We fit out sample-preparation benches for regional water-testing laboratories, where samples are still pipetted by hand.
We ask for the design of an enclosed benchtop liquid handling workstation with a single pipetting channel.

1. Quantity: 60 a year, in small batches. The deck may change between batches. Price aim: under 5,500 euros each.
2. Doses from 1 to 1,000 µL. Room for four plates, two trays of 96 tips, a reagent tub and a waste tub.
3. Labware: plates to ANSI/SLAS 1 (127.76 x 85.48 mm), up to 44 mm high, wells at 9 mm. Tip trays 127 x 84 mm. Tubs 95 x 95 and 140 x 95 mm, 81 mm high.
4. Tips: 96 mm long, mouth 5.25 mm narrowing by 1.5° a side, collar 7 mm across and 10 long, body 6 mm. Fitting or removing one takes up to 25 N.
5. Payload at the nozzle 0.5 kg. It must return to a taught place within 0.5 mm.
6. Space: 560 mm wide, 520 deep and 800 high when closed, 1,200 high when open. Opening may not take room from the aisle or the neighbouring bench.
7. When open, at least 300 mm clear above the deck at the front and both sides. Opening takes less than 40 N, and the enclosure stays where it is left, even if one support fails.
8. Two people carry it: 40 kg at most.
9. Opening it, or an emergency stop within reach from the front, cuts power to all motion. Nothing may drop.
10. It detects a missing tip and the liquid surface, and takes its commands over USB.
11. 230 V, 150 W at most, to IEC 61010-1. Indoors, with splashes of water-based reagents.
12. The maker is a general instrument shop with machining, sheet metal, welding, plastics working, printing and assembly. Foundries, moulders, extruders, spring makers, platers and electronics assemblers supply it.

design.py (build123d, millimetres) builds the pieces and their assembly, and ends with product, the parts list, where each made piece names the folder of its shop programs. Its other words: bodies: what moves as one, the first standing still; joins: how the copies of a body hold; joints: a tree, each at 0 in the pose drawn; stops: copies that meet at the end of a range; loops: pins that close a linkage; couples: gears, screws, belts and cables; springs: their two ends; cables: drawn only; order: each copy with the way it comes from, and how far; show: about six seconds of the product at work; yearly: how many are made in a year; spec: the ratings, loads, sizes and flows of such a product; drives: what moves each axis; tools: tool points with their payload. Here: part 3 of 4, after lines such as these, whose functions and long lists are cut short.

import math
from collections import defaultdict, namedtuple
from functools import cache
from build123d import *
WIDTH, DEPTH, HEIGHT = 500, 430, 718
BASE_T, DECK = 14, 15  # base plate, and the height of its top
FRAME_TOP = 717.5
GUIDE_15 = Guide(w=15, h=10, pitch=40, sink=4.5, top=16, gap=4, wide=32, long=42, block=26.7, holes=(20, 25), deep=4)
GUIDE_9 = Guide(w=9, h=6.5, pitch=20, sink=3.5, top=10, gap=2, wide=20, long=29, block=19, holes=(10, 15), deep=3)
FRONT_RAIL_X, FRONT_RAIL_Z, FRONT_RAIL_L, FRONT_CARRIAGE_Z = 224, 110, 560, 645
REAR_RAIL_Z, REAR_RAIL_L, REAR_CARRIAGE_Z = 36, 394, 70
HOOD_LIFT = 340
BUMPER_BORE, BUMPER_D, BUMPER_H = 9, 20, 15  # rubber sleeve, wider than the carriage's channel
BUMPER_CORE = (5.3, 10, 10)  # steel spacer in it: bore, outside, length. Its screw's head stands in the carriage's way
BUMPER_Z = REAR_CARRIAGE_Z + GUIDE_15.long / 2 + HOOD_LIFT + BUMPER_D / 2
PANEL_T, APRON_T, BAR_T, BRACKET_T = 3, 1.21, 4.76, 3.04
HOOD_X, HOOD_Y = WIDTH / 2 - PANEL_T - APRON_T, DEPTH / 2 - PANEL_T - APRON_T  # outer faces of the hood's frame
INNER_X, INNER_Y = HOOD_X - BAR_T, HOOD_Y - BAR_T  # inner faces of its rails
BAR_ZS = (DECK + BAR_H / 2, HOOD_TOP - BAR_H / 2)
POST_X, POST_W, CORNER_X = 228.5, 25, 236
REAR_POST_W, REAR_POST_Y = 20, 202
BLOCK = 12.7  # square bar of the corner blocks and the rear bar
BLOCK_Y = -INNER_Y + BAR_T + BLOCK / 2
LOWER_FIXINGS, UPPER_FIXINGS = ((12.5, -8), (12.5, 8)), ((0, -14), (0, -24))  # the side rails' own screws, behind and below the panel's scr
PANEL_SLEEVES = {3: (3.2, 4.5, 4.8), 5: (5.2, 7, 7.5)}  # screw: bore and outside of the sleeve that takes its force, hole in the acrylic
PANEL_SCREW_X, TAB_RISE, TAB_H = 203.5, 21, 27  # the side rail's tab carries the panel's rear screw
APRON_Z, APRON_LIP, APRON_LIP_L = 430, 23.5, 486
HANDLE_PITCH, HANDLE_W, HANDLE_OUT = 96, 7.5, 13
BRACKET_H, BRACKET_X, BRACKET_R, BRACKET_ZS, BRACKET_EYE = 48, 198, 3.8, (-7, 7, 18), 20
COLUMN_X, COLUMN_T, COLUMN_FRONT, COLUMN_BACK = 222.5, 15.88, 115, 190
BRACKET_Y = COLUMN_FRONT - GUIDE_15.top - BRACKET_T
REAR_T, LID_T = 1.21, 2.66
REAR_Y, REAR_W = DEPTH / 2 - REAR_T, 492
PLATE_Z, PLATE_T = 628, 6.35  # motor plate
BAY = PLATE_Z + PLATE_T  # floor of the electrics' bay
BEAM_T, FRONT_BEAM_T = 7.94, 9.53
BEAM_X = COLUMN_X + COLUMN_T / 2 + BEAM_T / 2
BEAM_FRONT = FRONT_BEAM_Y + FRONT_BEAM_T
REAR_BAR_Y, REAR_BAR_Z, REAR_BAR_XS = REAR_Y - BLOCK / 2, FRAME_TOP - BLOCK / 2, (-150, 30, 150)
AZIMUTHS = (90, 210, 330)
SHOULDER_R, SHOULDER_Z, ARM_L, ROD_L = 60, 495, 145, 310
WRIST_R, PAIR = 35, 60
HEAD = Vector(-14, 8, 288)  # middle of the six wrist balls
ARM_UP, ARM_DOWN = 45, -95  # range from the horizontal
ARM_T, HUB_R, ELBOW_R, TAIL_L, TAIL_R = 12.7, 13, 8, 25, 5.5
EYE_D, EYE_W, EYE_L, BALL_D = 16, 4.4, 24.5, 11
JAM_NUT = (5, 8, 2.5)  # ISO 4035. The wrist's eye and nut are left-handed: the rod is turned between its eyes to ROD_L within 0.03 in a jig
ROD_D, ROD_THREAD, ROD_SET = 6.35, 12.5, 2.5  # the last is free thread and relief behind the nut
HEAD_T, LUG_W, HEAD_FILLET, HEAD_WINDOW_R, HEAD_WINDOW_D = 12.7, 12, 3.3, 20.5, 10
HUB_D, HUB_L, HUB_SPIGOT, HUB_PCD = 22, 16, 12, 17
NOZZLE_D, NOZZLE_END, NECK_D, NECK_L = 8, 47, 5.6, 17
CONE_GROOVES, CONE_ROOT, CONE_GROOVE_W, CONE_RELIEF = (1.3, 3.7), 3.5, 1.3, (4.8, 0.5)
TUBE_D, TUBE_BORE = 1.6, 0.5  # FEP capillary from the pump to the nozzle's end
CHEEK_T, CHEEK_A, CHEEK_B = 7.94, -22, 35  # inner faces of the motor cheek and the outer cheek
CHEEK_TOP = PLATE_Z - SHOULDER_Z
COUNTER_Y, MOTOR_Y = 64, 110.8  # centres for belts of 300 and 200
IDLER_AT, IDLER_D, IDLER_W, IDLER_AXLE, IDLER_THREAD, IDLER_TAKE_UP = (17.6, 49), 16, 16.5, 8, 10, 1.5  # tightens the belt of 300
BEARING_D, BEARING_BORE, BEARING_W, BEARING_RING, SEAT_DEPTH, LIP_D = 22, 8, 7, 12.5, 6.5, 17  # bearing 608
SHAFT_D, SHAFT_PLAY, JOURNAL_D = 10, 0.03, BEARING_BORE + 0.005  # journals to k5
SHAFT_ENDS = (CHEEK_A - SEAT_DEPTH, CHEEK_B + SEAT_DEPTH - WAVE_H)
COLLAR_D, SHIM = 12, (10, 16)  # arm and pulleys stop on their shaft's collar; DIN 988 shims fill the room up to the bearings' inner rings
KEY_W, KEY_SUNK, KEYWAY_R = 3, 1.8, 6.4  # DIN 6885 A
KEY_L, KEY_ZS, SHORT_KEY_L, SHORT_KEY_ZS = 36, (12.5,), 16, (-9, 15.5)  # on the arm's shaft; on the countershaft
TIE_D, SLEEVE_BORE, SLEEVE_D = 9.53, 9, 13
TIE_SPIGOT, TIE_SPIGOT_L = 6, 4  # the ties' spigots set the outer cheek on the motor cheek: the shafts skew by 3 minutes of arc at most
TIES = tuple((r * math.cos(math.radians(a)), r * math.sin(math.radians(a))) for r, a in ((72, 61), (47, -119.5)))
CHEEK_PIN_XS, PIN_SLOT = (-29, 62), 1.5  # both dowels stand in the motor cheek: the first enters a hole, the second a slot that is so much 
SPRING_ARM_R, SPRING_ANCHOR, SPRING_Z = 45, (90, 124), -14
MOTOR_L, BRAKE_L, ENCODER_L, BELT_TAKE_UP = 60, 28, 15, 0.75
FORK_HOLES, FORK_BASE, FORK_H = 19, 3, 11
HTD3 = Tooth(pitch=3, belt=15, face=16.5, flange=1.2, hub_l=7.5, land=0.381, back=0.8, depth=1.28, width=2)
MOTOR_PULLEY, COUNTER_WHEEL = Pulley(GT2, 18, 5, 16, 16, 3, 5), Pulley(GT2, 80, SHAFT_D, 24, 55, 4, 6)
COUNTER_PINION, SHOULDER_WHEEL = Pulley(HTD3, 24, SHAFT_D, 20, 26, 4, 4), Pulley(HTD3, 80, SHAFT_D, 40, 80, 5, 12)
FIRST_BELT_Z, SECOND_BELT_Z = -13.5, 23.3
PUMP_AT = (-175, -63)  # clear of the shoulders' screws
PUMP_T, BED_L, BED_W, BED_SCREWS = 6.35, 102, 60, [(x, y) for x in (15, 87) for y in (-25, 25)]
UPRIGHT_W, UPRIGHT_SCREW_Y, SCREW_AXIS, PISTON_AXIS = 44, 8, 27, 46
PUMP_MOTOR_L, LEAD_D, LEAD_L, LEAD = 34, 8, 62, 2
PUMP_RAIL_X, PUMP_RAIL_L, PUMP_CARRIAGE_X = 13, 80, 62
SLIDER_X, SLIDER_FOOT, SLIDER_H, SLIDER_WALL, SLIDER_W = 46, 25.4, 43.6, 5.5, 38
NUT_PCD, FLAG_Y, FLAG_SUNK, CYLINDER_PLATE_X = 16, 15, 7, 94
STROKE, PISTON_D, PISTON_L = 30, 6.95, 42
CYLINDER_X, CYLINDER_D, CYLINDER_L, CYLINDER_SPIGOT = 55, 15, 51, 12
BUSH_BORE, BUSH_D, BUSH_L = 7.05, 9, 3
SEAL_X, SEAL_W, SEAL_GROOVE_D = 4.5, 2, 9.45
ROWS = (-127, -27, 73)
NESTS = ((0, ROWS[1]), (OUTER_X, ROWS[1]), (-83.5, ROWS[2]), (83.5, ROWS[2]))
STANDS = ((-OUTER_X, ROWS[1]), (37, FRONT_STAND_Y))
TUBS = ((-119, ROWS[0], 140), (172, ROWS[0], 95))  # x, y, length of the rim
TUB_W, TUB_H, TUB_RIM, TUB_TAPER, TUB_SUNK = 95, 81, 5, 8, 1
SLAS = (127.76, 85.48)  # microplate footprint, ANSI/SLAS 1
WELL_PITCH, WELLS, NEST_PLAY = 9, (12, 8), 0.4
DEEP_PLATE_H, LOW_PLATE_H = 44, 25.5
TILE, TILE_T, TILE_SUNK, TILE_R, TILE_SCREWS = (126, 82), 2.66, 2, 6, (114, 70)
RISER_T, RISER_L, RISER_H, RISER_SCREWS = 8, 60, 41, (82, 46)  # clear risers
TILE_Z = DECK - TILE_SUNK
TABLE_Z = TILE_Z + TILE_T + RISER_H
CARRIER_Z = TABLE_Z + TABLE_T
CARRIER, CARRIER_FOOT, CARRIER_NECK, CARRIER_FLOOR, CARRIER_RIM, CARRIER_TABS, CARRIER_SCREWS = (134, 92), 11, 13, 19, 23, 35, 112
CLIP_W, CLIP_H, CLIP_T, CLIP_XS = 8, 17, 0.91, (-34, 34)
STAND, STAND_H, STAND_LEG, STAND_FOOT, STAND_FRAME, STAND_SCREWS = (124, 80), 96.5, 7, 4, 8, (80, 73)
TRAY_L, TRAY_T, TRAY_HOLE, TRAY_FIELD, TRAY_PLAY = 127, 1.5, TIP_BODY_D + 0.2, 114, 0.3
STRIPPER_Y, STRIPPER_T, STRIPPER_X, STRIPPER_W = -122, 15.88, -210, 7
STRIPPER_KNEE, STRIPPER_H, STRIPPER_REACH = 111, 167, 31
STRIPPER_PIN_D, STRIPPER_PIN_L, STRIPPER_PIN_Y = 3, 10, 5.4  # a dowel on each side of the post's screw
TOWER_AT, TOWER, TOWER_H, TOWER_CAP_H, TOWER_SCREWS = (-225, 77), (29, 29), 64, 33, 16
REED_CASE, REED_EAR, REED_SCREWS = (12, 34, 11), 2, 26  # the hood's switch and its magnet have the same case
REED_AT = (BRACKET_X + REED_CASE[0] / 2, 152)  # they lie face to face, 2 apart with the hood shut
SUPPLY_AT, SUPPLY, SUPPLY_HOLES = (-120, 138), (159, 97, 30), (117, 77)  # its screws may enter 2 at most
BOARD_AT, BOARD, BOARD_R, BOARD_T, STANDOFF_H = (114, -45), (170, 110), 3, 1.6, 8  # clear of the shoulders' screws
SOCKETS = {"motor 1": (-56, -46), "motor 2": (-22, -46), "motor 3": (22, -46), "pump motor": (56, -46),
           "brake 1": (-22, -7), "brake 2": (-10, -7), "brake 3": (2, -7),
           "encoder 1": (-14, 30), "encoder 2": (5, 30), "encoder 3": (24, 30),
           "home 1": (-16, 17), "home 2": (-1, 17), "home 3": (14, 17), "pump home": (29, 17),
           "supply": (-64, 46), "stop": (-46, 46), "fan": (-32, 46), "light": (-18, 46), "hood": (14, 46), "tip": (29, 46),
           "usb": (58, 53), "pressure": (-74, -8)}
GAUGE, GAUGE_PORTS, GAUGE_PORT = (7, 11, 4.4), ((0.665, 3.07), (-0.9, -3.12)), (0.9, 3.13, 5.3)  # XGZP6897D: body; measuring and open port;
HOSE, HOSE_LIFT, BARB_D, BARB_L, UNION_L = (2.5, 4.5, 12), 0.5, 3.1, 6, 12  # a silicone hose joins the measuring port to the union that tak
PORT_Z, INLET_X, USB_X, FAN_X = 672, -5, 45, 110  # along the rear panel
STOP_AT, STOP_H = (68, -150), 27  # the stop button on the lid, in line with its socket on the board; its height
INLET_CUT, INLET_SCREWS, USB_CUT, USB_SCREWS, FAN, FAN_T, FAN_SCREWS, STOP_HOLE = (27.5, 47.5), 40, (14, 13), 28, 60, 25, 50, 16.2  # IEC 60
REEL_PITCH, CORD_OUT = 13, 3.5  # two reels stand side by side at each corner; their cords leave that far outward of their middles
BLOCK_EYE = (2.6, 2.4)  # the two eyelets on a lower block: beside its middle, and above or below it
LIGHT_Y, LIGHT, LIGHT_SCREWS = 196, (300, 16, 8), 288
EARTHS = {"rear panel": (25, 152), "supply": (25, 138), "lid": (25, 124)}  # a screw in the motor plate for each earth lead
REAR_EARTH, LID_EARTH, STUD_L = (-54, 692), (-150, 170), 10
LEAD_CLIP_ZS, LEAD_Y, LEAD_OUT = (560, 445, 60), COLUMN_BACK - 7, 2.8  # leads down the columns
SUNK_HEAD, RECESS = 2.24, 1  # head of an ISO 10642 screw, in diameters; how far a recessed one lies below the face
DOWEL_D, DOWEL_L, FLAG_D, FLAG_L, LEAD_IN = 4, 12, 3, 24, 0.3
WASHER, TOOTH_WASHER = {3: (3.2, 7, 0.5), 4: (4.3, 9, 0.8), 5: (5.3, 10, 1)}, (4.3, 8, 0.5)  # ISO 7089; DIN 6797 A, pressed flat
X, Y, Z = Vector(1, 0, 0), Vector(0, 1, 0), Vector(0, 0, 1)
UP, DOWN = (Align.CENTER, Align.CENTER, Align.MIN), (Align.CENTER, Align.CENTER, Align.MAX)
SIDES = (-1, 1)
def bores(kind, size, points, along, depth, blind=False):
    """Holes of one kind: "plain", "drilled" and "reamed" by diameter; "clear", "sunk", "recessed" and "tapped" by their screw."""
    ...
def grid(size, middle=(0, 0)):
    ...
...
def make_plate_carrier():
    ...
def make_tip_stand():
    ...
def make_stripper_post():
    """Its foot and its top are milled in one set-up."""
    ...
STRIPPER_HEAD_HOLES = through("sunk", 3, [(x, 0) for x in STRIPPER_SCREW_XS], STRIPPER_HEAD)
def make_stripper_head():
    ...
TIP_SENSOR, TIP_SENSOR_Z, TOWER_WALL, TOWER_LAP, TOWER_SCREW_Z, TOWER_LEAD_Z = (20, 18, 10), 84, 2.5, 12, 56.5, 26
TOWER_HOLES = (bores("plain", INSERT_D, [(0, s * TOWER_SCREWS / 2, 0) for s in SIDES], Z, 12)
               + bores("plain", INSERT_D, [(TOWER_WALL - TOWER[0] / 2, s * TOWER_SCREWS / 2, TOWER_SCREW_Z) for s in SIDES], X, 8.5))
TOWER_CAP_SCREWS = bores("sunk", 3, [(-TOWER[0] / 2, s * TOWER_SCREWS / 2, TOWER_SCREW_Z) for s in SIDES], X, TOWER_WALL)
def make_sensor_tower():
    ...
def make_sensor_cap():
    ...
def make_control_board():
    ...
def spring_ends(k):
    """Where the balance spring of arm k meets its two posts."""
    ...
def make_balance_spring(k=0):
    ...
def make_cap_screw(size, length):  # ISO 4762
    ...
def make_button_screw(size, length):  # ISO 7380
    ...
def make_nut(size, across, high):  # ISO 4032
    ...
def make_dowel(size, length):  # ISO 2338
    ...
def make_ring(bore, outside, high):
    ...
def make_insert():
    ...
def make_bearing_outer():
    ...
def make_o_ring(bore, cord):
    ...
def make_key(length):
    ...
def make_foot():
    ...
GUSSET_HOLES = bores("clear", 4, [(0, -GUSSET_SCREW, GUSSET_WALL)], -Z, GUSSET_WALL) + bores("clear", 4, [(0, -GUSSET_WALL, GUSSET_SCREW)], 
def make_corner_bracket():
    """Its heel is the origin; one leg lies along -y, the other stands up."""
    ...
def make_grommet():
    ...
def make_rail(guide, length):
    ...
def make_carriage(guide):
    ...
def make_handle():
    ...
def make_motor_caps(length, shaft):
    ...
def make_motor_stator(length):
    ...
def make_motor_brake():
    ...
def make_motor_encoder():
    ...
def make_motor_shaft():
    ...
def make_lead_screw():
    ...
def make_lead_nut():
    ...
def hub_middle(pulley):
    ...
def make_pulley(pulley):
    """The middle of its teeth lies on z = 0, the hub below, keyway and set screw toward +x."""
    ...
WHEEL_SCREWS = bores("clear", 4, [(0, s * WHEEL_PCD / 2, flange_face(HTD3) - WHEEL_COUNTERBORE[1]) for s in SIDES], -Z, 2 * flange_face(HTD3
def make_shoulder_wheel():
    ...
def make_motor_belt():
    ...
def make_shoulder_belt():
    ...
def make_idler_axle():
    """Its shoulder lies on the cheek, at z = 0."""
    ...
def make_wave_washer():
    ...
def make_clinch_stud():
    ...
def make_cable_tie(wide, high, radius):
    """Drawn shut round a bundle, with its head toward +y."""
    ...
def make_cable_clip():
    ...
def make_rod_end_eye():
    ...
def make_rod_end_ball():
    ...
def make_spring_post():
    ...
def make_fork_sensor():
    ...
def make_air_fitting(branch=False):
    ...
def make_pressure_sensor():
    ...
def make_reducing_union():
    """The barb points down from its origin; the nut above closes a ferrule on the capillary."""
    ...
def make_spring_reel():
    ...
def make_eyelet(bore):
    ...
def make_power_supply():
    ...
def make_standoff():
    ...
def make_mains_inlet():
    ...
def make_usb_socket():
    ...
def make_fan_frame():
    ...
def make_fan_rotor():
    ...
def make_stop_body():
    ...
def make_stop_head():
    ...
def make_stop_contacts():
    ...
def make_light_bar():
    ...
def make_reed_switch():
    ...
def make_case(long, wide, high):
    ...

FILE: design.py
def make_well_plate(high):
    with BuildPart() as plate:
        with BuildSketch():
            RectangleRounded(*SLAS, 3.2)
        extrude(amount=2.5)
        with BuildSketch():
            RectangleRounded(118, 80, 1.5)
        extrude(amount=high)
        with BuildSketch(Plane.XY.offset(high)):
            with GridLocations(WELL_PITCH, WELL_PITCH, *WELLS):
                Rectangle(8.2, 8.2)
        extrude(amount=3 - high, mode=Mode.SUBTRACT)
    return plate.part


def make_tip_tray():
    edge = STAND[1] / 2
    with BuildPart() as tray:
        with BuildSketch():
            Rectangle(TRAY_FIELD, 2 * edge)
            with GridLocations(WELL_PITCH, WELL_PITCH, *WELLS):
                Circle(TRAY_HOLE / 2, mode=Mode.SUBTRACT)
        extrude(amount=TRAY_T)
        with GridLocations(0, 2 * edge - 1, 1, 2):
            Box(TRAY_L, 4.6, TRAY_T, align=UP)
        with BuildSketch(*[Plane.XZ.offset(s * (edge - 1.2)) for s in SIDES]) as lips:
            Rectangle(TRAY_L, 7.5, align=(Align.CENTER, Align.MIN))
            with Locations(*[(s * TRAY_L / 2, 7.5) for s in SIDES]):
                Rectangle(5, 5, rotation=45, mode=Mode.SUBTRACT)
        extrude(amount=0.8, both=True)
        with BuildSketch(*[Plane.XZ.offset(s * (edge + TRAY_PLAY + 0.8)) for s in SIDES]) as skirts:
            Rectangle(STAND[0] - 2, 9.5, align=(Align.CENTER, Align.MAX))
            fillet(skirts.vertices().group_by(Axis.Y)[0], 3)
        extrude(amount=0.8, both=True)
    return tray.part


def make_tub(length):
    top = (length - 2 * TUB_RIM, TUB_W - 2 * TUB_RIM)
    with BuildPart() as tub:
        with BuildSketch(Plane.XY.offset(TUB_H)):
            RectangleRounded(length, TUB_W, 3)
        extrude(amount=-2)
        for wall, mode in ((0, Mode.ADD), (1.5, Mode.SUBTRACT)):
            for z, less in ((wall, TUB_TAPER + wall), (TUB_H, wall)):
                with BuildSketch(Plane.XY.offset(z)):
                    RectangleRounded(top[0] - 2 * less, top[1] - 2 * less, TILE_R - wall)
            loft(mode=mode)
    return tub.part


# ================================================================ putting it together
PLACES, BODIES, JOINS, FASTENERS = defaultdict(list), defaultdict(list, frame=[]), [], {}
JOINTS, LOOPS, COUPLES, SPRINGS, DRIVES = [], [], [], [], []
BASE = Pos(Z=DECK - BASE_T)
STANDARDS = {"Cap": "ISO4762", "Button": "ISO7380", "Countersunk": "ISO10642", "Set": "ISO4026"}


def copy(name, place=Pos(), body="frame"):
    """Places one more copy of a piece, and gives that copy's name."""
    PLACES[name].append(place)
    label = f"{name}-{len(PLACES[name])}"
    BODIES[body].append(label)
    return label


def join(how, held, *holders):
    JOINS.extend([held, holder, how] for holder in holders)
    return held


def put(labels, source=Z, travel=30):
    return {"put": [labels] if isinstance(labels, str) else labels, "from": source, "travel": travel}


def bring(labels, *path):
    """Puts copies in by several straight moves, listed from their place outward."""
    return {"put": labels, "path": path}


def lay(label, how):
    return {"put": [label], "in_place": how}


def group(name, steps, source, travel):
    return [{"group": name, "steps": steps}, put("@" + name, source, travel)]


def screws(kind, length, place, table, body="frame"):
    """A screw in each hole of a table, driven along the hole: one step for each direction."""
    steps = {}
    for bore in table:
        name = f"{kind} screw M{bore.size}x{length}"
        FASTENERS[name] = {"bought": f"{STANDARDS[kind]} M{bore.size}x{length}", "finish": "stainless steel"}
        steps.setdefault(tuple(bore.along), put([], way(place, -bore.along), length + 12))["put"].append(copy(name, place * on(bore.at, -bore.along), body))
    return list(steps.values())


def washered(kind, length, place, table, body="frame"):
    """The same for holes that lie one way, with a washer under each head."""
    size, out = table[0].size, -table[0].along
    washers = [copy(f"Washer M{size}", place * on(bore.at, out), body) for bore in table]
    return [put(washers, way(place, out), 10), *screws(kind, length, place, [bore._replace(at=bore.at + out * WASHER[size][2]) for bore in table], body)]


def seats(size, points, z, along=-Z):
    """Where screw heads bear on a face at the height z."""
    return bores("clear", size, [(x, y, z) for x, y in points], along, 0)


def dowels(holder, places, body="frame"):
    """Dowels that stand half in their holder."""
    return put([join("press", copy("Dowel", p * Pos(Z=-DOWEL_L / 2), body), holder) for p in places], way(places[0], Z), DOWEL_L)


def rail_screws(guide, length, place, holes, body="frame"):
    return screws("Cap", length, place, seats(3, [(x, 0) for x in holes], guide.h - guide.sink), body)


def base_screws(size):
    places, _, sunk = BASE_BOLTS[size]
    return screws("Cap", 20, BASE, seats(size, places, sunk, Z))


def base_steps():
    base = copy("Base plate", BASE)
    return [put(base), put([join("glue", copy("Foot", BASE * Pos(x, y, FOOT_SUNK)), base) for x, y in FEET], -Z, 10), dowels(base, [Pos(x, y, DECK) for x, y in COLUMN_PINS])]


def frame_steps():
    columns = [copy("Column", on((s * COLUMN_X - COLUMN_T / 2, 0, 0), X, Y)) for s in SIDES]
    steps = [put(columns), *base_screws(6)]
    for heel in [Pos(s * COLUMN_X, COLUMN_FRONT, DECK) for s in SIDES]:
        steps += [put(copy("Corner bracket", heel)), *screws("Button", 10, heel, GUSSET_HOLES)]
    for s, column in zip(SIDES, columns):
        rail, bumper = on((s * COLUMN_X, COLUMN_FRONT, REAR_RAIL_Z), -Y, Z), on((s * COLUMN_X, COLUMN_FRONT, BUMPER_Z), -Y, Z)
        carriage = copy("Rear carriage", rail * Pos(REAR_CARRIAGE_Z - REAR_RAIL_Z, 0), "hood")
        holes, core = rail_holes(GUIDE_15, 0, REAR_RAIL_L), copy("Bumper core", bumper)
        steps += [put([copy("Rear rail", rail), carriage], -Y), *rail_screws(GUIDE_15, 12, rail, holes[2:]),
                  {**rail_screws(GUIDE_15, 12, rail, holes[:2])[0], "aside": {carriage: Z * HOOD_LIFT / 2}},
                  put(core, -Y), *screws("Cap", 20, bumper, seats(5, [(0, 0)], BUMPER_CORE[2])), put(join("press", copy("Bumper", bumper), core), -Y)]
        face = s * (COLUMN_X + COLUMN_T / 2)
        steps += [dowels(column, [on((face, y, z), s * X) for y, z in BEAM_PINS]), put(copy("Side beam", on((s * BEAM_X - BEAM_T / 2, 0, 0), X, Y)), s * X),
                  *washered("Cap", 25, Pos(), bores("clear", 5, [(face - s * COLUMN_T, y, z) for y, z in BEAM_BOLTS], s * X, 0))]
    steps += [put(copy("Rear bar", Pos(0, REAR_BAR_Y, REAR_BAR_Z))),
              *screws("Cap", 25, Pos(), [b for s in SIDES for b in bores("clear", 4, [(s * (COLUMN_X + COLUMN_T / 2), REAR_BAR_Y, REAR_BAR_Z)], -s * X, 0)])]
    place = Pos(Z=PLATE_Z)
    plate = copy("Motor plate", place)
    steps += [put(plate, -Y, DEPTH), *screws("Cap", 16, place, PLATE_SCREWS)]
    return steps + [put([join("snap", copy("Grommet", place * Pos(at)), plate) for at in WAYS], Z, 15)]


KEY_TOP, MOTOR_FLAT = SHAFT_D / 2 - KEY_SUNK + KEY_W, 2


def pulley_steps(name, pulley, place, body, source):
    """Slides a pulley on, and locks it with a set screw on the key or the flat."""
    top = (KEY_TOP if pulley.bore == SHAFT_D else MOTOR_FLAT) + pulley.screw_l
    return [put(copy(name, place, body), source, 60), *screws("Set", pulley.screw_l, place, bores("tapped", pulley.screw, [(top, 0, hub_middle(pulley))], -X, 0), body)]


def shaft_steps(name, key, key_zs, place, body):
    return [put(copy(name, place, body)), put([copy(key, place * Pos(SHAFT_D / 2 - KEY_SUNK, 0, z), body) for z in key_zs], way(place, X), 10)]


def shim_step(place, body):
    return put(copy("Thin shim", place * Pos(Z=SECOND_BELT_Z + flange_face(HTD3)), body), way(place, Z), 15)


def fork_steps(place):
    return [put(copy("Fork sensor", place), way(place, Z), 15), *screws("Button", 8, place, seats(3, [(s * FORK_HOLES / 2, 0) for s in SIDES], FORK_BASE))]


def home_fork(frame):
    return frame * Rot(Z=HOME_ANGLE) * Pos(TAIL_L, 0, CHEEK_A)

def shoulder_steps(k):
    n, frame, angle = k + 1, SHOULDERS[k], ARM_ANGLES[k]
    axis, up, arm = way(frame, Z), way(frame, Y), frame * Rot(Z=angle)
    arm_body, counter_body, rotor_body = f"arm {n}", f"countershaft {n}", f"rotor {n}"
    shafts = [f"Drive shaft-{n}", f"Countershaft-{n}"]

    def bearings(z, *pressed_in):
        return [put([join("press", copy("Bearing outer ring", frame * Pos(x, y, z)), *pressed_in), join("press", copy("Bearing inner ring", frame * Pos(x, y, z), body), shaft)], axis, 15)
                for (x, y), body, shaft in zip(SEATS, (arm_body, counter_body), shafts)]

    motor_cheek, outer_cheek = copy("Motor cheek", frame * Pos(Z=CHEEK_A - CHEEK_T)), copy("Outer cheek", frame * Pos(Z=CHEEK_B))
    steps = [put(motor_cheek), *bearings(SHAFT_ENDS[0], motor_cheek), *fork_steps(home_fork(frame)), put(copy("Spring post", frame * Pos(*SPRING_ANCHOR, CHEEK_A)), axis, 10)]

    motor = frame * Pos(0, MOTOR_Y, CHEEK_A - CHEEK_T)
    unit = [copy("Motor caps", motor), copy("Motor stator", motor), copy("Motor encoder", motor), copy("Motor shaft", motor, rotor_body), copy("Motor brake", motor)]
    steps += group(f"motor {n}", [put(unit), *pulley_steps("Motor pulley", MOTOR_PULLEY, frame * Pos(0, MOTOR_Y, FIRST_BELT_Z), rotor_body, axis)], -axis, 40)
    steps += washered("Button", 12, frame, seats(3, MOTOR_SCREWS, CHEEK_A))

    counter = frame * Pos(0, COUNTER_Y)
    steps += group(counter_body, [*shaft_steps("Countershaft", "Short key", SHORT_KEY_ZS, counter, counter_body),
                                  *pulley_steps("Counter wheel", COUNTER_WHEEL, counter * Pos(Z=FIRST_BELT_Z) * Rot(X=180), counter_body, -axis),
                                  *pulley_steps("Counter pinion", COUNTER_PINION, counter * Pos(Z=SECOND_BELT_Z), counter_body, axis),
                                  put(copy("Thick shim", counter * Pos(Z=SHAFT_BODY[0]), counter_body), -axis, 15), shim_step(counter, counter_body)], axis, 80)
    steps.append(lay(copy("Motor belt", frame * Pos(Z=FIRST_BELT_Z)), "wound"))  # each endless belt is looped on as its shaft goes in

    lever = copy("Upper arm", arm * Pos(Z=-ARM_T / 2), arm_body)
    lever_steps = [put(lever), put(join("glue", copy("Elbow bar", arm * Pos(ARM_L, 0), arm_body), lever), axis),
                   put(join("press", copy("Flag pin", arm * Pos(-TAIL_L, 0, ARM_T / 2 - FLAG_L), arm_body), lever), -axis, 20),
                   put(copy("Spring post", arm * on((SPRING_ARM_R, 0, -ARM_T / 2), -Z), arm_body), -axis, 10)]
    shaft = arm * Rot(Z=90)
    wheel = shaft * Pos(Z=SECOND_BELT_Z)
    slide_on, lock = pulley_steps("Shoulder wheel", SHOULDER_WHEEL, wheel, arm_body, axis)
    steps += group(arm_body, [*shaft_steps("Drive shaft", "Key", KEY_ZS, shaft, arm_body), *group(f"lever {n}", lever_steps, axis, 70),
                              *screws("Set", 6, shaft, bores("tapped", 4, [(KEY_TOP + 6, 0, 0)], -X, 0), arm_body),
                              slide_on, *screws("Cap", 30, wheel, WHEEL_SCREWS, arm_body), lock, shim_step(shaft, arm_body)], axis, 80)
    steps.append(lay(copy("Shoulder belt", frame * Pos(Z=SECOND_BELT_Z)), "wound"))

    ties = [copy("Tie", frame * Pos(x, y, CHEEK_A - TIE_SPIGOT_L)) for x, y in TIES]
    for tie, (x, y) in zip(ties, TIES):
        sleeve = join("press", copy("Stop sleeve", frame * Pos(x, y, -ARM_T / 2)), tie)
        steps += group(f"stop {len(PLACES['Stop sleeve'])}", [put(tie), put(sleeve, axis, 50)], axis, 70)
    steps += screws("Cap", 16, frame, seats(4, TIES, CHEEK_A - CHEEK_T, Z))
    steps += bearings(SHAFT_ENDS[1] - BEARING_W)
    idler = [copy("Idler axle", frame * on((*IDLER_AT, CHEEK_B), -Z)), copy("Idler roller", frame * Pos(*IDLER_AT, SECOND_BELT_Z - IDLER_W / 2))]
    steps += group(f"outer cheek {n}", [put(outer_cheek), put([copy("Wave washer", frame * Pos(x, y, SHAFT_ENDS[1])) for x, y in SEATS], -axis, 15),
                                        put(idler, -axis, 10), *washered("Cap", 16, frame, seats(5, [IDLER_AT], CHEEK_B + CHEEK_T))], axis, 30)
    steps += screws("Cap", 16, frame, seats(4, TIES, CHEEK_B + CHEEK_T))

    low, high = spring_ends(k)
    spring = copy(f"Balance spring {n}", on(low, high - low))
    SPRINGS.append({"copy": spring, "from": [arm_body, low], "to": ["frame", high]})
    steps.append(put(spring, way(frame, Vector(*polar(1, -35))), 30))
    steps.append(dowels(motor_cheek, [frame * on((x, CHEEK_TOP, CHEEK_PIN_Z), Y) for x in CHEEK_PIN_XS]))

    # The fork only tells which turn the motor is in. The arm's zero is the first index of the encoder below it, which repeats within 0.006 degrees.
    # An arm goes through its range only together with the other two: run alone, it swings the head into hood, columns or labware, and the rod ends
    # past their 45 degrees. The controller keeps the nozzle over the deck, where they need 38 at most.
    name = f"shoulder {n}"
    JOINTS.append({"name": name, "type": "hinge", "on": "frame", "moves": arm_body, "at": frame.position, "axis": axis, "range": [ARM_DOWN - angle, ARM_UP - angle]})
    JOINTS.extend({"name": body, "type": "hinge", "on": "frame", "moves": body, "at": at.position, "axis": axis} for body, at in ((counter_body, counter), (rotor_body, motor)))
    COUPLES.append({"follows": counter_body, "drive": name, "between": [f"Counter pinion-{n}", f"Shoulder wheel-{n}"], "belt": f"Shoulder belt-{n}"})
    COUPLES.append({"follows": rotor_body, "drive": counter_body, "between": [f"Motor pulley-{n}", f"Counter wheel-{n}"], "belt": f"Motor belt-{n}"})
    # Rated: half the motor's 0.72 N m through 14.8 to 1 at 92%; stripping a tip with 25 N takes 4.3. Peak: the 0.51 N m that a driver's 2 A hold.
    # Without current the motor's brake holds 4.4 N m at the arm; weight and payload ask 1.8 at most.
    DRIVES.append({"joint": name, "by": [unit[0], unit[3]], "rated": 4.9, "peak": 6.9, "speed": 120, "brake": True})
    return group(name, steps, -up, 150) + screws("Button", 16, Pos(Z=PLATE_Z), CHEEK_SCREWS[4 * k:4 * n])


PUMP = Pos(*PUMP_AT, BAY + PUMP_T)
PUMP_MOTOR = PUMP * on((0, 0, SCREW_AXIS), X, -Y)
PUMP_FORK = PUMP * on((CYLINDER_PLATE_X, FLAG_Y, FLAG_Z), -X, Z)
PUMP_TEE = PUMP * on((CYLINDER_X + CYLINDER_L, 0, PISTON_AXIS), X, -Y)


def pump_steps():
    bed, rail, slider = PUMP * Pos(Z=-PUMP_T), PUMP * Pos(PUMP_RAIL_X, 0), PUMP * Pos(SLIDER_X, 0, GUIDE_9.top)
    carriage = copy("Pump carriage", PUMP * Pos(PUMP_CARRIAGE_X, 0), "piston")
    holes = rail_holes(GUIDE_9, 0, PUMP_RAIL_L)
    steps = [put(copy("Pump bed", bed)), put([copy("Pump rail", rail), carriage]), *rail_screws(GUIDE_9, 8, rail, holes[:2] + holes[3:]),
             {**rail_screws(GUIDE_9, 8, rail, holes[2:3])[0], "aside": {carriage: -X * STROKE}}]
    angle = copy("Pump slider", slider, "piston")
    flag = join("press", copy("Flag pin", slider * on((SLIDER_FOOT - FLAG_SUNK, FLAG_Y, SLIDER_WALL / 2), X), "piston"), angle)
    steps += [*group("slider", [put(angle), put(flag, X, 10)], Z, 20), *screws("Cap", 8, slider, SLIDER_SCREWS, "piston")]

    upright, barrel = PUMP * on((0, 0, 0), X, Y), PUMP * on((CYLINDER_X, 0, PISTON_AXIS), X)
    plate, cylinder = copy("Cylinder plate", upright * Pos(Z=CYLINDER_PLATE_X)), copy("Cylinder", barrel)
    steps += group("cylinder", [put(plate), put(join("glue", cylinder, plate), -X, 15), lay(copy("Piston seal", barrel * Pos(Z=SEAL_X + SEAL_W / 2)), "opened"),
                                put(join("press", copy("Guide bush", barrel), cylinder), -X, 10),
                                put(copy("Piston", PUMP * on((SLIDER_X + SLIDER_WALL, 0, PISTON_AXIS), X), "piston"), -X, 45),
                                *fork_steps(PUMP_FORK), put(copy("Air tee", PUMP_TEE), X, 10)], X, 45)
    steps += screws("Countersunk", 12, bed, UPRIGHT_SCREWS[2:]) + washered("Cap", 12, slider, bores("clear", 3, [PISTON_SEAT], X, 0), "piston")

    unit = [copy("Pump motor caps", PUMP_MOTOR), copy("Pump motor stator", PUMP_MOTOR), copy("Lead screw", PUMP_MOTOR, "lead screw"), copy("Lead nut", PUMP_MOTOR * Pos(Z=SLIDER_X), "piston")]
    steps += group("pump motor", [put(copy("Pump upright", upright)), put(unit, -X, 70), *screws("Cap", 10, upright, PUMP_MOTOR_SCREWS)], -X, 40)
    steps += screws("Countersunk", 12, bed, UPRIGHT_SCREWS[:2]) + screws("Cap", 10, slider, NUT_SCREWS, "piston")

    JOINTS.append({"name": "piston", "type": "slide", "on": "frame", "moves": "piston", "at": barrel.position, "axis": X, "range": [-STROKE, 0]})
    JOINTS.append({"name": "lead screw", "type": "hinge", "on": "frame", "moves": "lead screw", "at": PUMP_MOTOR.position, "axis": X})
    COUPLES.append({"follows": "lead screw", "drive": "piston", "ratio": -360 / LEAD, "between": [unit[2], unit[3]], "unit": True})
    DRIVES.append({"joint": "piston", "by": [unit[0], unit[2]], "rated": 120, "peak": 160, "speed": 10, "brake": False})
    return group("pump", steps, Z, 90) + screws("Cap", 12, bed, BED_FIXINGS)


BOARD_TOP = BAY + STANDOFF_H + BOARD_T
PLATE_EARTHS = {name: Pos(*at, BAY) * Rot(Z=90) for name, at in EARTHS.items()}
EARTH_STACK = TOOTH_WASHER[2] + 1
LIGHT_BAR = on((0, LIGHT_Y, PLATE_Z), -Z, X)
GAUGE_PLACE = Pos(*BOARD_AT, BOARD_TOP) * Pos(SOCKETS["pressure"])
HOSE_PLACE = GAUGE_PLACE * Pos(*GAUGE_PORTS[0], GAUGE[2] + HOSE_LIFT)
UNION = HOSE_PLACE * Pos(Z=HOSE[2])


def earth_steps(*places):
    """A toothed washer locks each ring terminal, and bites through the coat under it."""
    out = way(places[0], Z)
    return [put([copy("Toothed washer", place) for place in places], out, 15), put([copy("Earth terminal", place * Pos(Z=TOOTH_WASHER[2])) for place in places], out, 15)]


def board_steps():
    board, sensor, hose = copy("Control board", Pos(*BOARD_AT, BAY + STANDOFF_H)), copy("Pressure sensor", GAUGE_PLACE), copy("Sensor hose", HOSE_PLACE)
    steps = [put(board), put(join("solder", sensor, board), Z, 10), put(join("press", hose, sensor), Z, 10), put(join("press", copy("Reducing union", UNION), hose), Z, 10)]
    return group("board", steps, Z, 80) + screws("Button", 6, Pos(), seats(3, STANDOFFS, BOARD_TOP))


def bay_steps():
    steps = [put(copy("Power supply", Pos(*SUPPLY_AT, BAY)), Z, 90), *screws("Cap", 8, Pos(Z=PLATE_Z), SUPPLY_SCREWS),
             put([copy("Standoff", Pos(x, y, BAY)) for x, y in STANDOFFS], Z, 10), *board_steps(),
             put([copy("Spring reel", Pos(x, y, BAY) * Rot(Z=90 - 90 * end)) for x, y, end in REELS], Z, 90), *screws("Cap", 8, Pos(), seats(4, REEL_HOLES, BAY + 3)),
             *earth_steps(*PLATE_EARTHS.values()), *screws("Cap", 8, Pos(), seats(4, EARTHS.values(), BAY + EARTH_STACK))]
    steps += [put([join("glue", copy("Cable clip", on((s * (COLUMN_X - COLUMN_T / 2), LEAD_Y, z), -s * X, -Y)), f"Column-{n}") for z in LEAD_CLIP_ZS], -s * X, 10) for n, s in enumerate(SIDES, 1)]
    return steps + [put(copy("Light bar", LIGHT_BAR), -Z), *screws("Button", 8, LIGHT_BAR, seats(3, [(s * LIGHT_SCREWS / 2, 0) for s in SIDES], 2))]


NOZZLE = Pos(HEAD - Z * NOZZLE_END)


def rod_frame(k, side):
    """From an elbow's ball, z along the rod to the wrist's."""
    axis = way(SHOULDERS[k], Z)
    elbow = point(SHOULDERS[k] * Rot(Z=ARM_ANGLES[k]), ARM_L, 0, side * PAIR / 2)
    along = (HEAD + Vector(*polar(WRIST_R, AZIMUTHS[k])) + axis * side * PAIR / 2 - elbow).normalized()
    return on(elbow, along, axis - along * axis.dot(along))


def head_steps():
    place = Pos(HEAD - Z * HEAD_T / 2)
    steps = [put(copy("Head plate", place, "head")), put(copy("Nozzle hub", place, "head"), -Z), *screws("Cap", 20, place, HUB_SCREWS, "head"),
             put(copy("Nozzle", NOZZLE, "head"), -Z, 35), *screws("Set", 6, place, bores("tapped", 3, [(0, (NOZZLE_D - 0.03) / 2 + 6, -HUB_L / 2)], -Y, 0), "head"),
             put(copy("Air fitting", NOZZLE * Pos(Z=NOZZLE_L), "head"), Z, 10)]
    return steps + [lay(copy("Tip seal", NOZZLE * Pos(Z=z + CONE_GROOVE_W / 2), "head"), "opened") for z in CONE_GROOVES]


TUBE_ARM_XS, TUBE_ROD_ZS = (96, 105), (80, 210)  # the air tube lies straight between these places
ARM_TIE, ROD_TIE = (ARM_T + TUBE_D + 0.5, 19.2, 0.5), (ROD_D + TUBE_D + 0.5, ROD_D, ROD_D / 2 - 0.05)


def tie_steps():
    arm, rod, aside = SHOULDERS[0] * Rot(Z=ARM_ANGLES[0]), rod_frame(0, 1), (TUBE_D + 0.5) / 2
    ties = [join("tie", copy("Arm tie", arm * on((sum(TUBE_ARM_XS) / 2, 0, aside), X, Z), "arm 1"), "Upper arm-1")]
    ties += [join("tie", copy("Rod tie", rod * Pos(-aside, 0, z), "rod 1a"), "Rod-1") for z in (TUBE_ROD_ZS[0] + 3, TUBE_ROD_ZS[1] - 3)]
    return [lay(tie, "tied") for tie in ties]


def rod_steps():
    steps = []
    for k in range(3):
        for side, letter in ((1, "a"), (-1, "b")):
            body, frame, out = f"rod {k + 1}{letter}", rod_frame(k, side), way(SHOULDERS[k], Z) * side
            elbow, wrist, along = frame.position, point(frame, 0, 0, ROD_L), way(frame, Z)
            far = frame * Pos(Z=ROD_L) * Rot(X=180)
            steps += group(body, [put(copy("Rod", frame * Pos(Z=ROD_L / 2), body)),
                                  *[put(copy(nut, end * Pos(Z=EYE_L), body), way(end, -Z), 15) for nut, end in (("Jam nut", frame), ("Left-hand jam nut", far))],
                                  put([copy("Rod end eye", frame, body), copy("Rod end ball", on(elbow, out), f"arm {k + 1}")], -along),
                                  put([copy("Left-hand rod end eye", far, body), copy("Left-hand rod end ball", on(wrist, out), "head")], along)], out, 12)
            JOINTS.append({"name": f"elbow {k + 1}{letter}", "type": "ball", "on": f"arm {k + 1}", "moves": body, "at": elbow, "axis": along})
            if body == "rod 1a":
                JOINTS.append({"name": "wrist", "type": "ball", "on": body, "moves": "head", "at": wrist, "axis": out})
                steps += group("head", head_steps(), -out, 12)
            else:
                LOOPS.append({"between": [body, "head"], "type": "ball", "at": wrist, "axis": out})
    return steps


POST_FACE = -INNER_Y + BAR_T
BLOCK_X = INNER_X - BLOCK / 2
EYELETS = ([on((s * BLOCK_X + pair * BLOCK_EYE[0], BLOCK_Y + LOWER_BLOCK_BACK, BAR_ZS[0] - pair * BLOCK_EYE[1]), Y, -X) for s in SIDES for pair in SIDES]
           + [on((s * COLUMN_X + pair * REEL_PITCH / 2, BRACKET_Y, REAR_CARRIAGE_Z + BRACKET_EYE), -Y, X) for s in SIDES for pair in SIDES])  # in the order of the reels


def eyelet_steps(places, screw_l):
    return [step for place in places
            for step in (put(copy("Cord eyelet", place, "hood"), way(place, Z), 10), *screws("Button", screw_l, place, seats(3, [(0, 0)], 1), "hood"))]


def side_bar_steps(s, upper):
    """A side rail takes its corner block aside, and is then screwed to the rear post."""
    z, hand = BAR_ZS[upper], -s if upper else s
    bar, block = on((s * INNER_X, 0, z), s * X, hand * Y), Pos(s * BLOCK_X, BLOCK_Y, z) * (Rot(Z=90 - 90 * s) if upper else Rot(Y=90 - 90 * s))
    name = (("Mirrored side bar", "Side bar"), ("Mirrored upper side bar", "Upper side bar"))[upper][hand > 0]
    steps = [put(copy(name, bar, "hood")), put(copy("Upper block" if upper else "Lower block", block, "hood"), -s * X),
             *washered("Cap", 18, block, block_screws(UPPER_FIXINGS if upper else LOWER_FIXINGS), "hood")]
    if not upper:
        steps += eyelet_steps(EYELETS[s + 1:s + 3], 8)
    return group(name.lower(), steps, s * X, 40) + screws("Countersunk", 10, bar, side_bar_screws(hand), "hood")


def bracket_steps(name, place, hand):
    """The right bracket takes the magnet of the hood's switch aside."""
    bracket = copy(name, place, "hood")
    if hand < 0:
        return [put(bracket, -Y)]
    magnet = on((*REED_AT, REAR_CARRIAGE_Z + SHELF_Z), -Z, X)
    steps = [put(bracket), put(copy("Hood magnet", magnet, "hood"), -Z, 10), *screws("Button", 6, magnet, seats(3, [(0, s * REED_SCREWS / 2) for s in SIDES], REED_EAR), "hood")]
    return [{"group": "bracket with magnet", "steps": steps}, bring(["@bracket with magnet"], -Y * 72, Z * 100, X * 100)]


def hood_steps():
    beam, rails = on((0, BEAM_FRONT, 0), -Y, X), [on((s * FRONT_RAIL_X, POST_FACE, FRONT_RAIL_Z), Y, Z) for s in SIDES]
    units = [put([copy("Front rail", rail, "hood"), copy("Front carriage", rail * Pos(FRONT_CARRIAGE_Z - FRONT_RAIL_Z, 0))], -Y) for rail in rails]
    steps = group("front beam", [put(copy("Front beam", beam)), *units, *screws("Countersunk", 12, beam, seats(3, FRONT_CARRIAGE_SCREWS, RECESS, Z))], -Y, 30)
    steps += screws("Countersunk", 16, beam, FRONT_BEAM_SCREWS)
    for s, rail in zip(SIDES, rails):
        steps += [put(copy("Front post", on((s * POST_X, POST_FACE - (s < 0) * BAR_T, 0), -s * Y, s * X), "hood"), -Y),
                  *rail_screws(GUIDE_15, 10, rail, rail_holes(GUIDE_15, 0, FRONT_RAIL_L)[:-1], "hood")]
    for s, name, eyelets in zip(SIDES, ("Left bracket", "Right bracket"), (EYELETS[4:6], EYELETS[6:])):
        place, holes = Pos(s * BRACKET_OUT, BRACKET_Y, REAR_CARRIAGE_Z), bracket_holes(s)
        steps += [*bracket_steps(name, place, s), *screws("Button", 6, place, holes[:4], "hood"),
                  put(copy("Rear post", on((s * (INNER_X - BAR_T / 2) - BAR_T / 2, REAR_POST_Y, 0), X, Y), "hood"), Y), *screws("Countersunk", 8, place, holes[4:7], "hood"),
                  *eyelet_steps(eyelets, 4), *side_bar_steps(s, False), *side_bar_steps(s, True)]
    for z in BAR_ZS:
        bar = on((0, -INNER_Y, z), -Y, X)
        steps += [put(copy("Front bar", bar, "hood"), -Y), *screws("Countersunk", 20, bar, CORNER_SCREWS, "hood")]
    # Eight reels, two at each corner, carry the hood's 80 N, and their brakes keep it wherever it is left: it moves with 28 N at the handle.
    # If a spring, cord or eyelet fails, 10 N are left over, and the other seven brakes hold 24.5.
    JOINTS.append({"name": "hood", "type": "slide", "on": "frame", "moves": "hood", "at": [COLUMN_X, COLUMN_FRONT, REAR_CARRIAGE_Z], "axis": Z, "range": [0, HOOD_LIFT],
                   "holds_by": ["Spring reel-1", "Cord eyelet-1"]})
    return steps


def nest_steps(n, at):
    tile, table, carrier = Pos(*at, TILE_Z), Pos(*at, TABLE_Z), Pos(*at, CARRIER_Z)
    risers = [copy("Nest riser", tile * on((s * RISER_SCREWS[0] / 2 - RISER_T / 2, 0, TILE_T), X, Y)) for s in SIDES]
    steps = group(f"nest foot {n}", [put(copy("Nest tile", tile)), put(risers), *screws("Countersunk", 12, tile, TILE_RISER_SCREWS)], Z, 60)
    steps += screws("Countersunk", 8, tile, TILE_FIXINGS)
    top = [put(copy("Nest table", table))]
    for hole in CLIP_HOLES:
        clip = table * on(hole.at, -hole.along, hole.along.cross(Z))
        top += [put(copy("Nest clip", clip), -hole.along, 10), *screws("Button", 6, clip, seats(3, [(0, 0)], CLIP_T))]
    steps += group(f"nest table {n}", top, Z, 50) + screws("Countersunk", 16, table, TABLE_SCREWS)
    return steps + [put(copy("Plate carrier", carrier), Z, 40), *screws("Cap", 20, carrier, seats(3, CARRIER_HOLES, CARRIER_SCREW_Z))]


TOWER_PLACE, REED = Pos(*TOWER_AT, DECK), Pos(*REED_AT, DECK)


def tower_steps():
    tower = copy("Sensor tower", TOWER_PLACE)
    inserts = [put(join("press", copy("Insert", TOWER_PLACE * on(hole.at, -hole.along)), tower), -hole.along, 10) for hole in TOWER_HOLES]  # knurled and melted in
    steps = [put(tower), *inserts, put(copy("Tip sensor", TOWER_PLACE * Pos(2, 0, TIP_SENSOR_Z))),
             put(copy("Sensor cap", TOWER_PLACE), Z, 50), *screws("Countersunk", 10, TOWER_PLACE, TOWER_CAP_SCREWS)]
    return [{"group": "tower", "steps": steps}, bring(["@tower"], Z * 40, -X * 60), *base_screws(3)]


def deck_steps():
    head = Pos(STRIPPER_X, STRIPPER_Y, DECK + STRIPPER_H)
    steps = [put([join("press", copy("Stripper dowel", Pos(x, y, DECK - STRIPPER_PIN_L / 2)), "Base plate-1") for x, y in STRIPPER_PINS], Z, STRIPPER_PIN_L),
             put(copy("Stripper post", on((STRIPPER_X, STRIPPER_Y + STRIPPER_T / 2, DECK), -Y, X))), *base_screws(5),  # it is of class A4-80
             put(copy("Stripper head", head)), *screws("Countersunk", 25, head, STRIPPER_HEAD_HOLES),
             put(copy("Reed switch", REED), Z, 10), *screws("Button", 8, Pos(), seats(3, REED_HOLES, DECK + REED_EAR))]
    for n, at in enumerate(NESTS, 1):
        steps += nest_steps(n, at)
    for at in STANDS:
        steps += [put(copy("Tip stand", Pos(*at, DECK))), *screws("Button", 10, Pos(), seats(3, grid(STAND_SCREWS, at), DECK + STAND_FOOT))]
    return steps


INLET, STOP = on((INLET_X, DEPTH / 2, PORT_Z), Y, -X), on((*STOP_AT, FRAME_TOP + LID_T), Z, X)
USB, COOLER = on((USB_X, REAR_Y, PORT_Z), -Y, X), on((FAN_X, REAR_Y, PORT_Z), -Y, X)
PANEL_EARTH = on((REAR_EARTH[0], REAR_Y, REAR_EARTH[1]), -Y, -Z)
ONWARD_EARTH = PANEL_EARTH * Pos(Z=EARTH_STACK) * Rot(Z=-90)
LID_STUD = on((*LID_EARTH, FRAME_TOP), -Z, Y)
STOP_NUT = (16, 20, 4)


def stud_steps(name, sheet, place, thickness, *onward):
    """An earth stud with its terminal, those of onward leads, and its nut."""
    stud = join("press", copy(name, place * Pos(Z=-thickness)), sheet)  # clinched into the bare sheet before it is coated, which hides its head
    return [put(stud, way(place, -Z), 15), *earth_steps(place), *[put(copy("Earth terminal", at), way(place, Z), 15) for at in onward],
            put(copy("Nut M4", place * Pos(Z=EARTH_STACK + len(onward))), way(place, Z), 10)]


def cover_steps():
    panel = on((0, DEPTH / 2, 0), -Y, X)
    rear = [put(copy("Rear panel", panel)), put(copy("Mains inlet", INLET), Y, 40),
            *screws("Countersunk", 8, INLET, seats(3, [(s * INLET_SCREWS / 2, 0) for s in SIDES], 3)), put([copy("Nut M3", panel * Pos(b.at + Z * REAR_T)) for b in INLET_HOLES], -Y, 10),
            *stud_steps("Panel earth stud", "Rear panel-1", PANEL_EARTH, REAR_T, ONWARD_EARTH),
            put(copy("USB socket", USB), -Y), *screws("Button", 8, panel, USB_HOLES),
            put([copy("Fan frame", COOLER), copy("Fan rotor", COOLER)], -Y), *screws("Button", 30, panel, FAN_HOLES),
            put([copy("Nut M4", panel * Pos(b.at + Z * (REAR_T + FAN_T))) for b in FAN_HOLES], -Y, 10)]
    steps = group("rear wall", rear, Y, 50) + screws("Button", 10, panel, REAR_SCREWS)
    lid = copy("Lid", Pos(Z=FRAME_TOP))
    button = [put([copy("Stop body", STOP), copy("Stop head", STOP)], Z, 15), put(copy("Stop nut", STOP * Pos(Z=-LID_T - STOP_NUT[2])), -Z, 15), put(copy("Stop contacts", STOP), -Z, 15)]
    steps += group("lid", [put(lid), *stud_steps("Lid earth stud", lid, LID_STUD, LID_T), *button], Z, 30)
    steps += [*screws("Countersunk", 8, Pos(Z=FRAME_TOP), LID_FIXINGS), put(copy("Apron", Pos(), "hood"), -Y, DEPTH + 10)]

    front, handle = on((0, PANEL_T - DEPTH / 2, 0), -Y, X), on((0, -DEPTH / 2, BAR_ZS[0]), -Y, X)
    washers = [copy(name, on((s * x, -HOOD_Y, BAR_ZS[0]), -Y), "hood") for name, x in (("Spacer M5", PANEL_SCREW_X), ("Spacer M3", HANDLE_PITCH / 2)) for s in SIDES]
    sleeves = [copy(f"Panel sleeve M{size}", front * Pos(at), "hood") for size, places in ((5, FRONT_PANEL_SCREWS), (3, HANDLE_HOLES)) for at in places]
    steps += [put(washers, -Y, 10), put(copy("Front panel", front, "hood"), -Y), put(sleeves, -Y, 10), *screws("Button", 10, front, seats(5, FRONT_PANEL_SCREWS, PANEL_T), "hood"),
              put(copy("Handle", handle, "hood"), -Y), bring(screws("Countersunk", 16, on((0, -INNER_Y, BAR_ZS[0]), -Y, X), HANDLE_SCREWS, "hood")[0]["put"], Y * 20, Z * 190, Y * 20, X * WIDTH)]
    for s in SIDES:
        steps += [put([copy("Spacer M5", on((s * HOOD_X, y, z), s * X), "hood") for (y, z), _ in SIDE_PANEL_SCREWS if z < APRON_Z], s * X, 10),
                  put(copy("Side panel", on((s * (WIDTH - PANEL_T) / 2 - PANEL_T / 2, 0, 0), X, Y), "hood"), s * X),
                  put([copy(f"Panel sleeve M{size}", on((s * (WIDTH / 2 - PANEL_T), y, z), s * X), "hood") for (y, z), size in SIDE_PANEL_SCREWS], s * X, 10)]
        for length, row in ((16, SIDE_PANEL_SCREWS[::2]), (10, SIDE_PANEL_SCREWS[1::2])):
            steps += screws("Button", length, Pos(), [b for (y, z), size in row for b in bores("clear", size, [(s * WIDTH / 2, y, z)], -s * X, 0)], "hood")
    return steps

def labware_steps():
    plates = [join("rests", copy("Deep-well plate" if y == ROWS[1] else "Well plate", Pos(x, y, CARRIER_Z + CARRIER_FLOOR)), f"Plate carrier-{n}") for n, (x, y) in enumerate(NESTS, 1)]
    trays = [join("rests", copy("Tip tray", Pos(*at, DECK + STAND_H)), f"Tip stand-{n}") for n, at in enumerate(STANDS, 1)]
    tubs = [join("rests", copy(name, Pos(x, y, DECK - TUB_SUNK)), "Base plate-1") for name, (x, y, _) in zip(("Waste tub", "Reagent tub"), TUBS)]
    return [bring([label], Z * rise, -X * at[0] / 10, -Y * DEPTH) if at[0] else bring([label], Z * rise, -Y * DEPTH)
            for labels, places, rise in ((plates[::-1], NESTS[::-1], 50), (trays, STANDS, 30), (tubs, TUBS, 40)) for label, at in zip(labels, places)]


# Set screws, ball studs, spring posts and the screws of piston, magnet and cord eyelets go in with medium threadlocker.
ORDER = (base_steps() + deck_steps() + frame_steps() + [step for k in range(3) for step in shoulder_steps(k)] + pump_steps() + bay_steps() + rod_steps() + tie_steps()
         + hood_steps() + tower_steps() + labware_steps() + cover_steps())


def copies(name, piece):
    return [place * piece for place in PLACES[name]]


if __name__ == "__main__":
    assembly = Compound(children=[
        *copies("Base plate", make_base_plate()),  # Base plate
        *copies("Column", make_column()),  # Column
        *copies("Side beam", make_side_beam()),  # Side beam
        *copies("Front beam", make_front_beam()),  # Front beam
        *copies("Rear bar", make_rear_bar()),  # Rear bar
        *copies("Motor plate", make_motor_plate()),  # Motor plate
        *copies("Lid", make_lid()),  # Lid
        *copies("Rear panel", make_rear_panel()),  # Rear panel
        *copies("Front bar", make_front_bar()),  # Front bar
        *copies("Side bar", make_side_bar()),  # Side bar
        *copies("Mirrored side bar", make_side_bar_mirrored()),  # Mirrored side bar
        *copies("Upper side bar", make_upper_side_bar()),  # Upper side bar
        *copies("Mirrored upper side bar", make_upper_side_bar_mirrored()),  # Mirrored upper side bar
        *copies("Front post", make_front_post()),  # Front post
        *copies("Rear post", make_rear_post()),  # Rear post
        *copies("Lower block", make_lower_block()),  # Lower block
        *copies("Upper block", make_upper_block()),  # Upper block
        *copies("Right bracket", make_right_bracket()),  # Right bracket
        *copies("Left bracket", make_left_bracket()),  # Left bracket
        *copies("Apron", make_apron()),  # Apron
        *copies("Front panel", make_front_panel()),  # Front panel
        *copies("Side panel", make_side_panel()),  # Side panel
        *copies("Motor cheek", make_motor_cheek()),  # Motor cheek
        *copies("Outer cheek", make_outer_cheek()),  # Outer cheek
        *copies("Drive shaft", make_drive_shaft()),  # Drive shaft
        *copies("Countershaft", make_countershaft()),  # Countershaft
        *copies("Tie", make_tie()),  # Tie
        *copies("Upper arm", make_upper_arm()),  # Upper arm
        *copies("Elbow bar", make_elbow_bar()),  # Elbow bar
        *copies("Balance spring 1", make_balance_spring(0)),  # Balance spring 1
        *copies("Balance spring 2", make_balance_spring(1)),  # Balance spring 2
        *copies("Balance spring 3", make_balance_spring(2)),  # Balance spring 3
        *copies("Rod", make_rod()),  # Rod
        *copies("Head plate", make_head_plate()),  # Head plate
        *copies("Nozzle hub", make_nozzle_hub()),  # Nozzle hub
        *copies("Nozzle", make_nozzle()),  # Nozzle
        *copies("Pump bed", make_pump_bed()),  # Pump bed
        *copies("Pump upright", make_pump_upright()),  # Pump upright
        *copies("Cylinder plate", make_cylinder_plate()),  # Cylinder plate
        *copies("Pump slider", make_pump_slider()),  # Pump slider
        *copies("Piston", make_piston()),  # Piston
        *copies("Cylinder", make_cylinder()),  # Cylinder
        *copies("Nest tile", make_nest_tile()),  # Nest tile
        *copies("Nest riser", make_nest_riser()),  # Nest riser
        *copies("Nest table", make_nest_table()),  # Nest table
        *copies("Nest clip", make_nest_clip()),  # Nest clip
        *copies("Plate carrier", make_plate_carrier()),  # Plate carrier
        *copies("Tip stand", make_tip_stand()),  # Tip stand
        *copies("Stripper post", make_stripper_post()),  # Stripper post
        *copies("Stripper head", make_stripper_head()),  # Stripper head
        *copies("Sensor tower", make_sensor_tower()),  # Sensor tower
        *copies("Sensor cap", make_sensor_cap()),  # Sensor cap
        *copies("Control board", make_control_board()),  # Control board
        *copies("Foot", make_foot()),  # Foot
        *copies("Bumper", make_ring(BUMPER_BORE, BUMPER_D, BUMPER_H)),  # Bumper
        *copies("Bumper core", make_ring(*BUMPER_CORE)),  # Bumper core
        *copies("Corner bracket", make_corner_bracket()),  # Corner bracket
        *copies("Grommet", make_grommet()),  # Grommet
        *copies("Rear rail", make_rail(GUIDE_15, REAR_RAIL_L)),  # Rear rail
        *copies("Rear carriage", make_carriage(GUIDE_15)),  # Rear carriage
        *copies("Front rail", make_rail(GUIDE_15, FRONT_RAIL_L)),  # Front rail
        *copies("Front carriage", make_carriage(GUIDE_15)),  # Front carriage
        *copies("Pump rail", make_rail(GUIDE_9, PUMP_RAIL_L)),  # Pump rail
        *copies("Pump carriage", make_carriage(GUIDE_9)),  # Pump carriage
        *copies("Handle", make_handle()),  # Handle
        *copies("Spring reel", make_spring_reel()),  # Spring reel
        *copies("Cord eyelet", make_eyelet(3)),  # Cord eyelet
        *copies("Motor caps", make_motor_caps(MOTOR_L, MOTOR_PULLEY.bore)),  # Motor caps
        *copies("Motor stator", make_motor_stator(MOTOR_L)),  # Motor stator
        *copies("Motor brake", make_motor_brake()),  # Motor brake
        *copies("Motor encoder", make_motor_encoder()),  # Motor encoder
        *copies("Motor shaft", make_motor_shaft()),  # Motor shaft
        *copies("Motor pulley", make_pulley(MOTOR_PULLEY)),  # Motor pulley
        *copies("Counter wheel", make_pulley(COUNTER_WHEEL)),  # Counter wheel
        *copies("Counter pinion", make_pulley(COUNTER_PINION)),  # Counter pinion
        *copies("Shoulder wheel", make_shoulder_wheel()),  # Shoulder wheel
        *copies("Motor belt", make_motor_belt()),  # Motor belt
        *copies("Shoulder belt", make_shoulder_belt()),  # Shoulder belt
        *copies("Idler axle", make_idler_axle()),  # Idler axle
        *copies("Idler roller", make_ring(IDLER_AXLE + 0.1, IDLER_D, IDLER_W)),  # Idler roller
        *copies("Wave washer", make_wave_washer()),  # Wave washer
        *copies("Bearing outer ring", make_bearing_outer()),  # Bearing outer ring
        *copies("Bearing inner ring", make_ring(BEARING_BORE, BEARING_RING, BEARING_W)),  # Bearing inner ring
        *copies("Key", make_key(KEY_L)),  # Key
        *copies("Short key", make_key(SHORT_KEY_L)),  # Short key
        *copies("Thin shim", make_ring(*SHIM, THIN_SHIM)),  # Thin shim
        *copies("Thick shim", make_ring(*SHIM, THICK_SHIM)),  # Thick shim
        *copies("Stop sleeve", make_ring(SLEEVE_BORE, SLEEVE_D, ARM_T)),  # Stop sleeve
        *copies("Spring post", make_spring_post()),  # Spring post
        *copies("Fork sensor", make_fork_sensor()),  # Fork sensor
        *copies("Rod end eye", make_rod_end_eye()),  # Rod end eye
        *copies("Rod end ball", make_rod_end_ball()),  # Rod end ball
        *copies("Left-hand rod end eye", make_rod_end_eye()),  # Left-hand rod end eye
        *copies("Left-hand rod end ball", make_rod_end_ball()),  # Left-hand rod end ball
        *copies("Pump motor caps", make_motor_caps(PUMP_MOTOR_L, LEAD_D)),  # Pump motor caps
        *copies("Pump motor stator", make_motor_stator(PUMP_MOTOR_L)),  # Pump motor stator
        *copies("Lead screw", make_lead_screw()),  # Lead screw
        *copies("Lead nut", make_lead_nut()),  # Lead nut
        *copies("Piston seal", make_o_ring(7, 1.5)),  # Piston seal
        *copies("Guide bush", make_ring(BUSH_BORE, BUSH_D, BUSH_L)),  # Guide bush
        *copies("Tip seal", make_o_ring(CONE_ROOT, 1)),  # Tip seal
        *copies("Air fitting", make_air_fitting()),  # Air fitting
        *copies("Air tee", make_air_fitting(branch=True)),  # Air tee
        *copies("Pressure sensor", make_pressure_sensor()),  # Pressure sensor
        *copies("Sensor hose", make_ring(*HOSE)),  # Sensor hose
        *copies("Reducing union", make_reducing_union()),  # Reducing union
        *copies("Power supply", make_power_supply()),  # Power supply
        *copies("Standoff", make_standoff()),  # Standoff
        *copies("Earth terminal", make_eyelet(4)),  # Earth terminal
        *copies("Mains inlet", make_mains_inlet()),  # Mains inlet
        *copies("USB socket", make_usb_socket()),  # USB socket
        *copies("Fan frame", make_fan_frame()),  # Fan frame
        *copies("Fan rotor", make_fan_rotor()),  # Fan rotor
        *copies("Stop body", make_stop_body()),  # Stop body
        *copies("Stop head", make_stop_head()),  # Stop head
        *copies("Stop nut", make_ring(*STOP_NUT)),  # Stop nut
        *copies("Stop contacts", make_stop_contacts()),  # Stop contacts
        *copies("Light bar", make_light_bar()),  # Light bar
        *copies("Reed switch", make_reed_switch()),  # Reed switch
        *copies("Hood magnet", make_reed_switch()),  # Hood magnet
        *copies("Tip sensor", make_case(*TIP_SENSOR)),  # Tip sensor
        *copies("Deep-well plate", make_well_plate(DEEP_PLATE_H)),  # Deep-well plate
        *copies("Well plate", make_well_plate(LOW_PLATE_H)),  # Well plate
        *copies("Tip tray", make_tip_tray()),  # Tip tray
        *copies("Waste tub", make_tub(TUBS[0][2])),  # Waste tub
        *copies("Reagent tub", make_tub(TUBS[1][2])),  # Reagent tub
        *copies("Dowel", make_dowel(DOWEL_D, DOWEL_L)),  # Dowel
        *copies("Stripper dowel", make_dowel(STRIPPER_PIN_D, STRIPPER_PIN_L)),  # Stripper dowel
        *copies("Flag pin", make_dowel(FLAG_D, FLAG_L)),  # Flag pin
        *copies("Spacer M5", make_ring(5.3, 10, APRON_T)),  # Spacer M5
        *copies("Spacer M3", make_ring(3.2, 7, APRON_T)),  # Spacer M3
        *copies("Panel sleeve M5", make_ring(*PANEL_SLEEVES[5][:2], PANEL_T)),  # Panel sleeve M5
        *copies("Panel sleeve M3", make_ring(*PANEL_SLEEVES[3][:2], PANEL_T)),  # Panel sleeve M3
        *copies("Washer M3", make_ring(*WASHER[3])),  # Washer M3
        *copies("Washer M4", make_ring(*WASHER[4])),  # Washer M4
        *copies("Washer M5", make_ring(*WASHER[5])),  # Washer M5
        *copies("Toothed washer", make_ring(*TOOTH_WASHER)),  # Toothed washer
        *copies("Lid earth stud", make_clinch_stud()),  # Lid earth stud
        *copies("Panel earth stud", make_clinch_stud()),  # Panel earth stud
        *copies("Arm tie", make_cable_tie(*ARM_TIE)),  # Arm tie
        *copies("Rod tie", make_cable_tie(*ROD_TIE)),  # Rod tie
        *copies("Cable clip", make_cable_clip()),  # Cable clip
        *copies("Jam nut", make_nut(*JAM_NUT)),  # Jam nut
        *copies("Left-hand jam nut", make_nut(*JAM_NUT)),  # Left-hand jam nut
        *copies("Nut M3", make_nut(3, 5.5, 2.4)),  # Nut M3
        *copies("Nut M4", make_nut(4, 7, 3.2)),  # Nut M4
        *copies("Insert", make_insert()),  # Insert
        *copies("Button screw M3x4", make_button_screw(3, 4)),  # Button screw M3x4
        *copies("Button screw M3x6", make_button_screw(3, 6)),  # Button screw M3x6
        *copies("Button screw M3x8", make_button_screw(3, 8)),  # Button screw M3x8
        *copies("Button screw M3x10", make_button_screw(3, 10)),  # Button screw M3x10
        *copies("Button screw M3x12", make_button_screw(3, 12)),  # Button screw M3x12
        *copies("Button screw M3x16", make_button_screw(3, 16)),  # Button screw M3x16
        *copies("Button screw M4x10", make_button_screw(4, 10)),  # Button screw M4x10
        *copies("Button screw M4x16", make_button_screw(4, 16)),  # Button screw M4x16
        *copies("Button screw M4x30", make_button_screw(4, 30)),  # Button screw M4x30
        *copies("Button screw M5x10", make_button_screw(5, 10)),  # Button screw M5x10
        *copies("Button screw M5x16", make_button_screw(5, 16)),  # Button screw M5x16
        *copies("Cap screw M2.5x20", make_cap_screw(2.5, 20)),  # Cap screw M2.5x20
        *copies("Cap screw M3x8", make_cap_screw(3, 8)),  # Cap screw M3x8
        *copies("Cap screw M3x10", make_cap_screw(3, 10)),  # Cap screw M3x10
        *copies("Cap screw M3x12", make_cap_screw(3, 12)),  # Cap screw M3x12
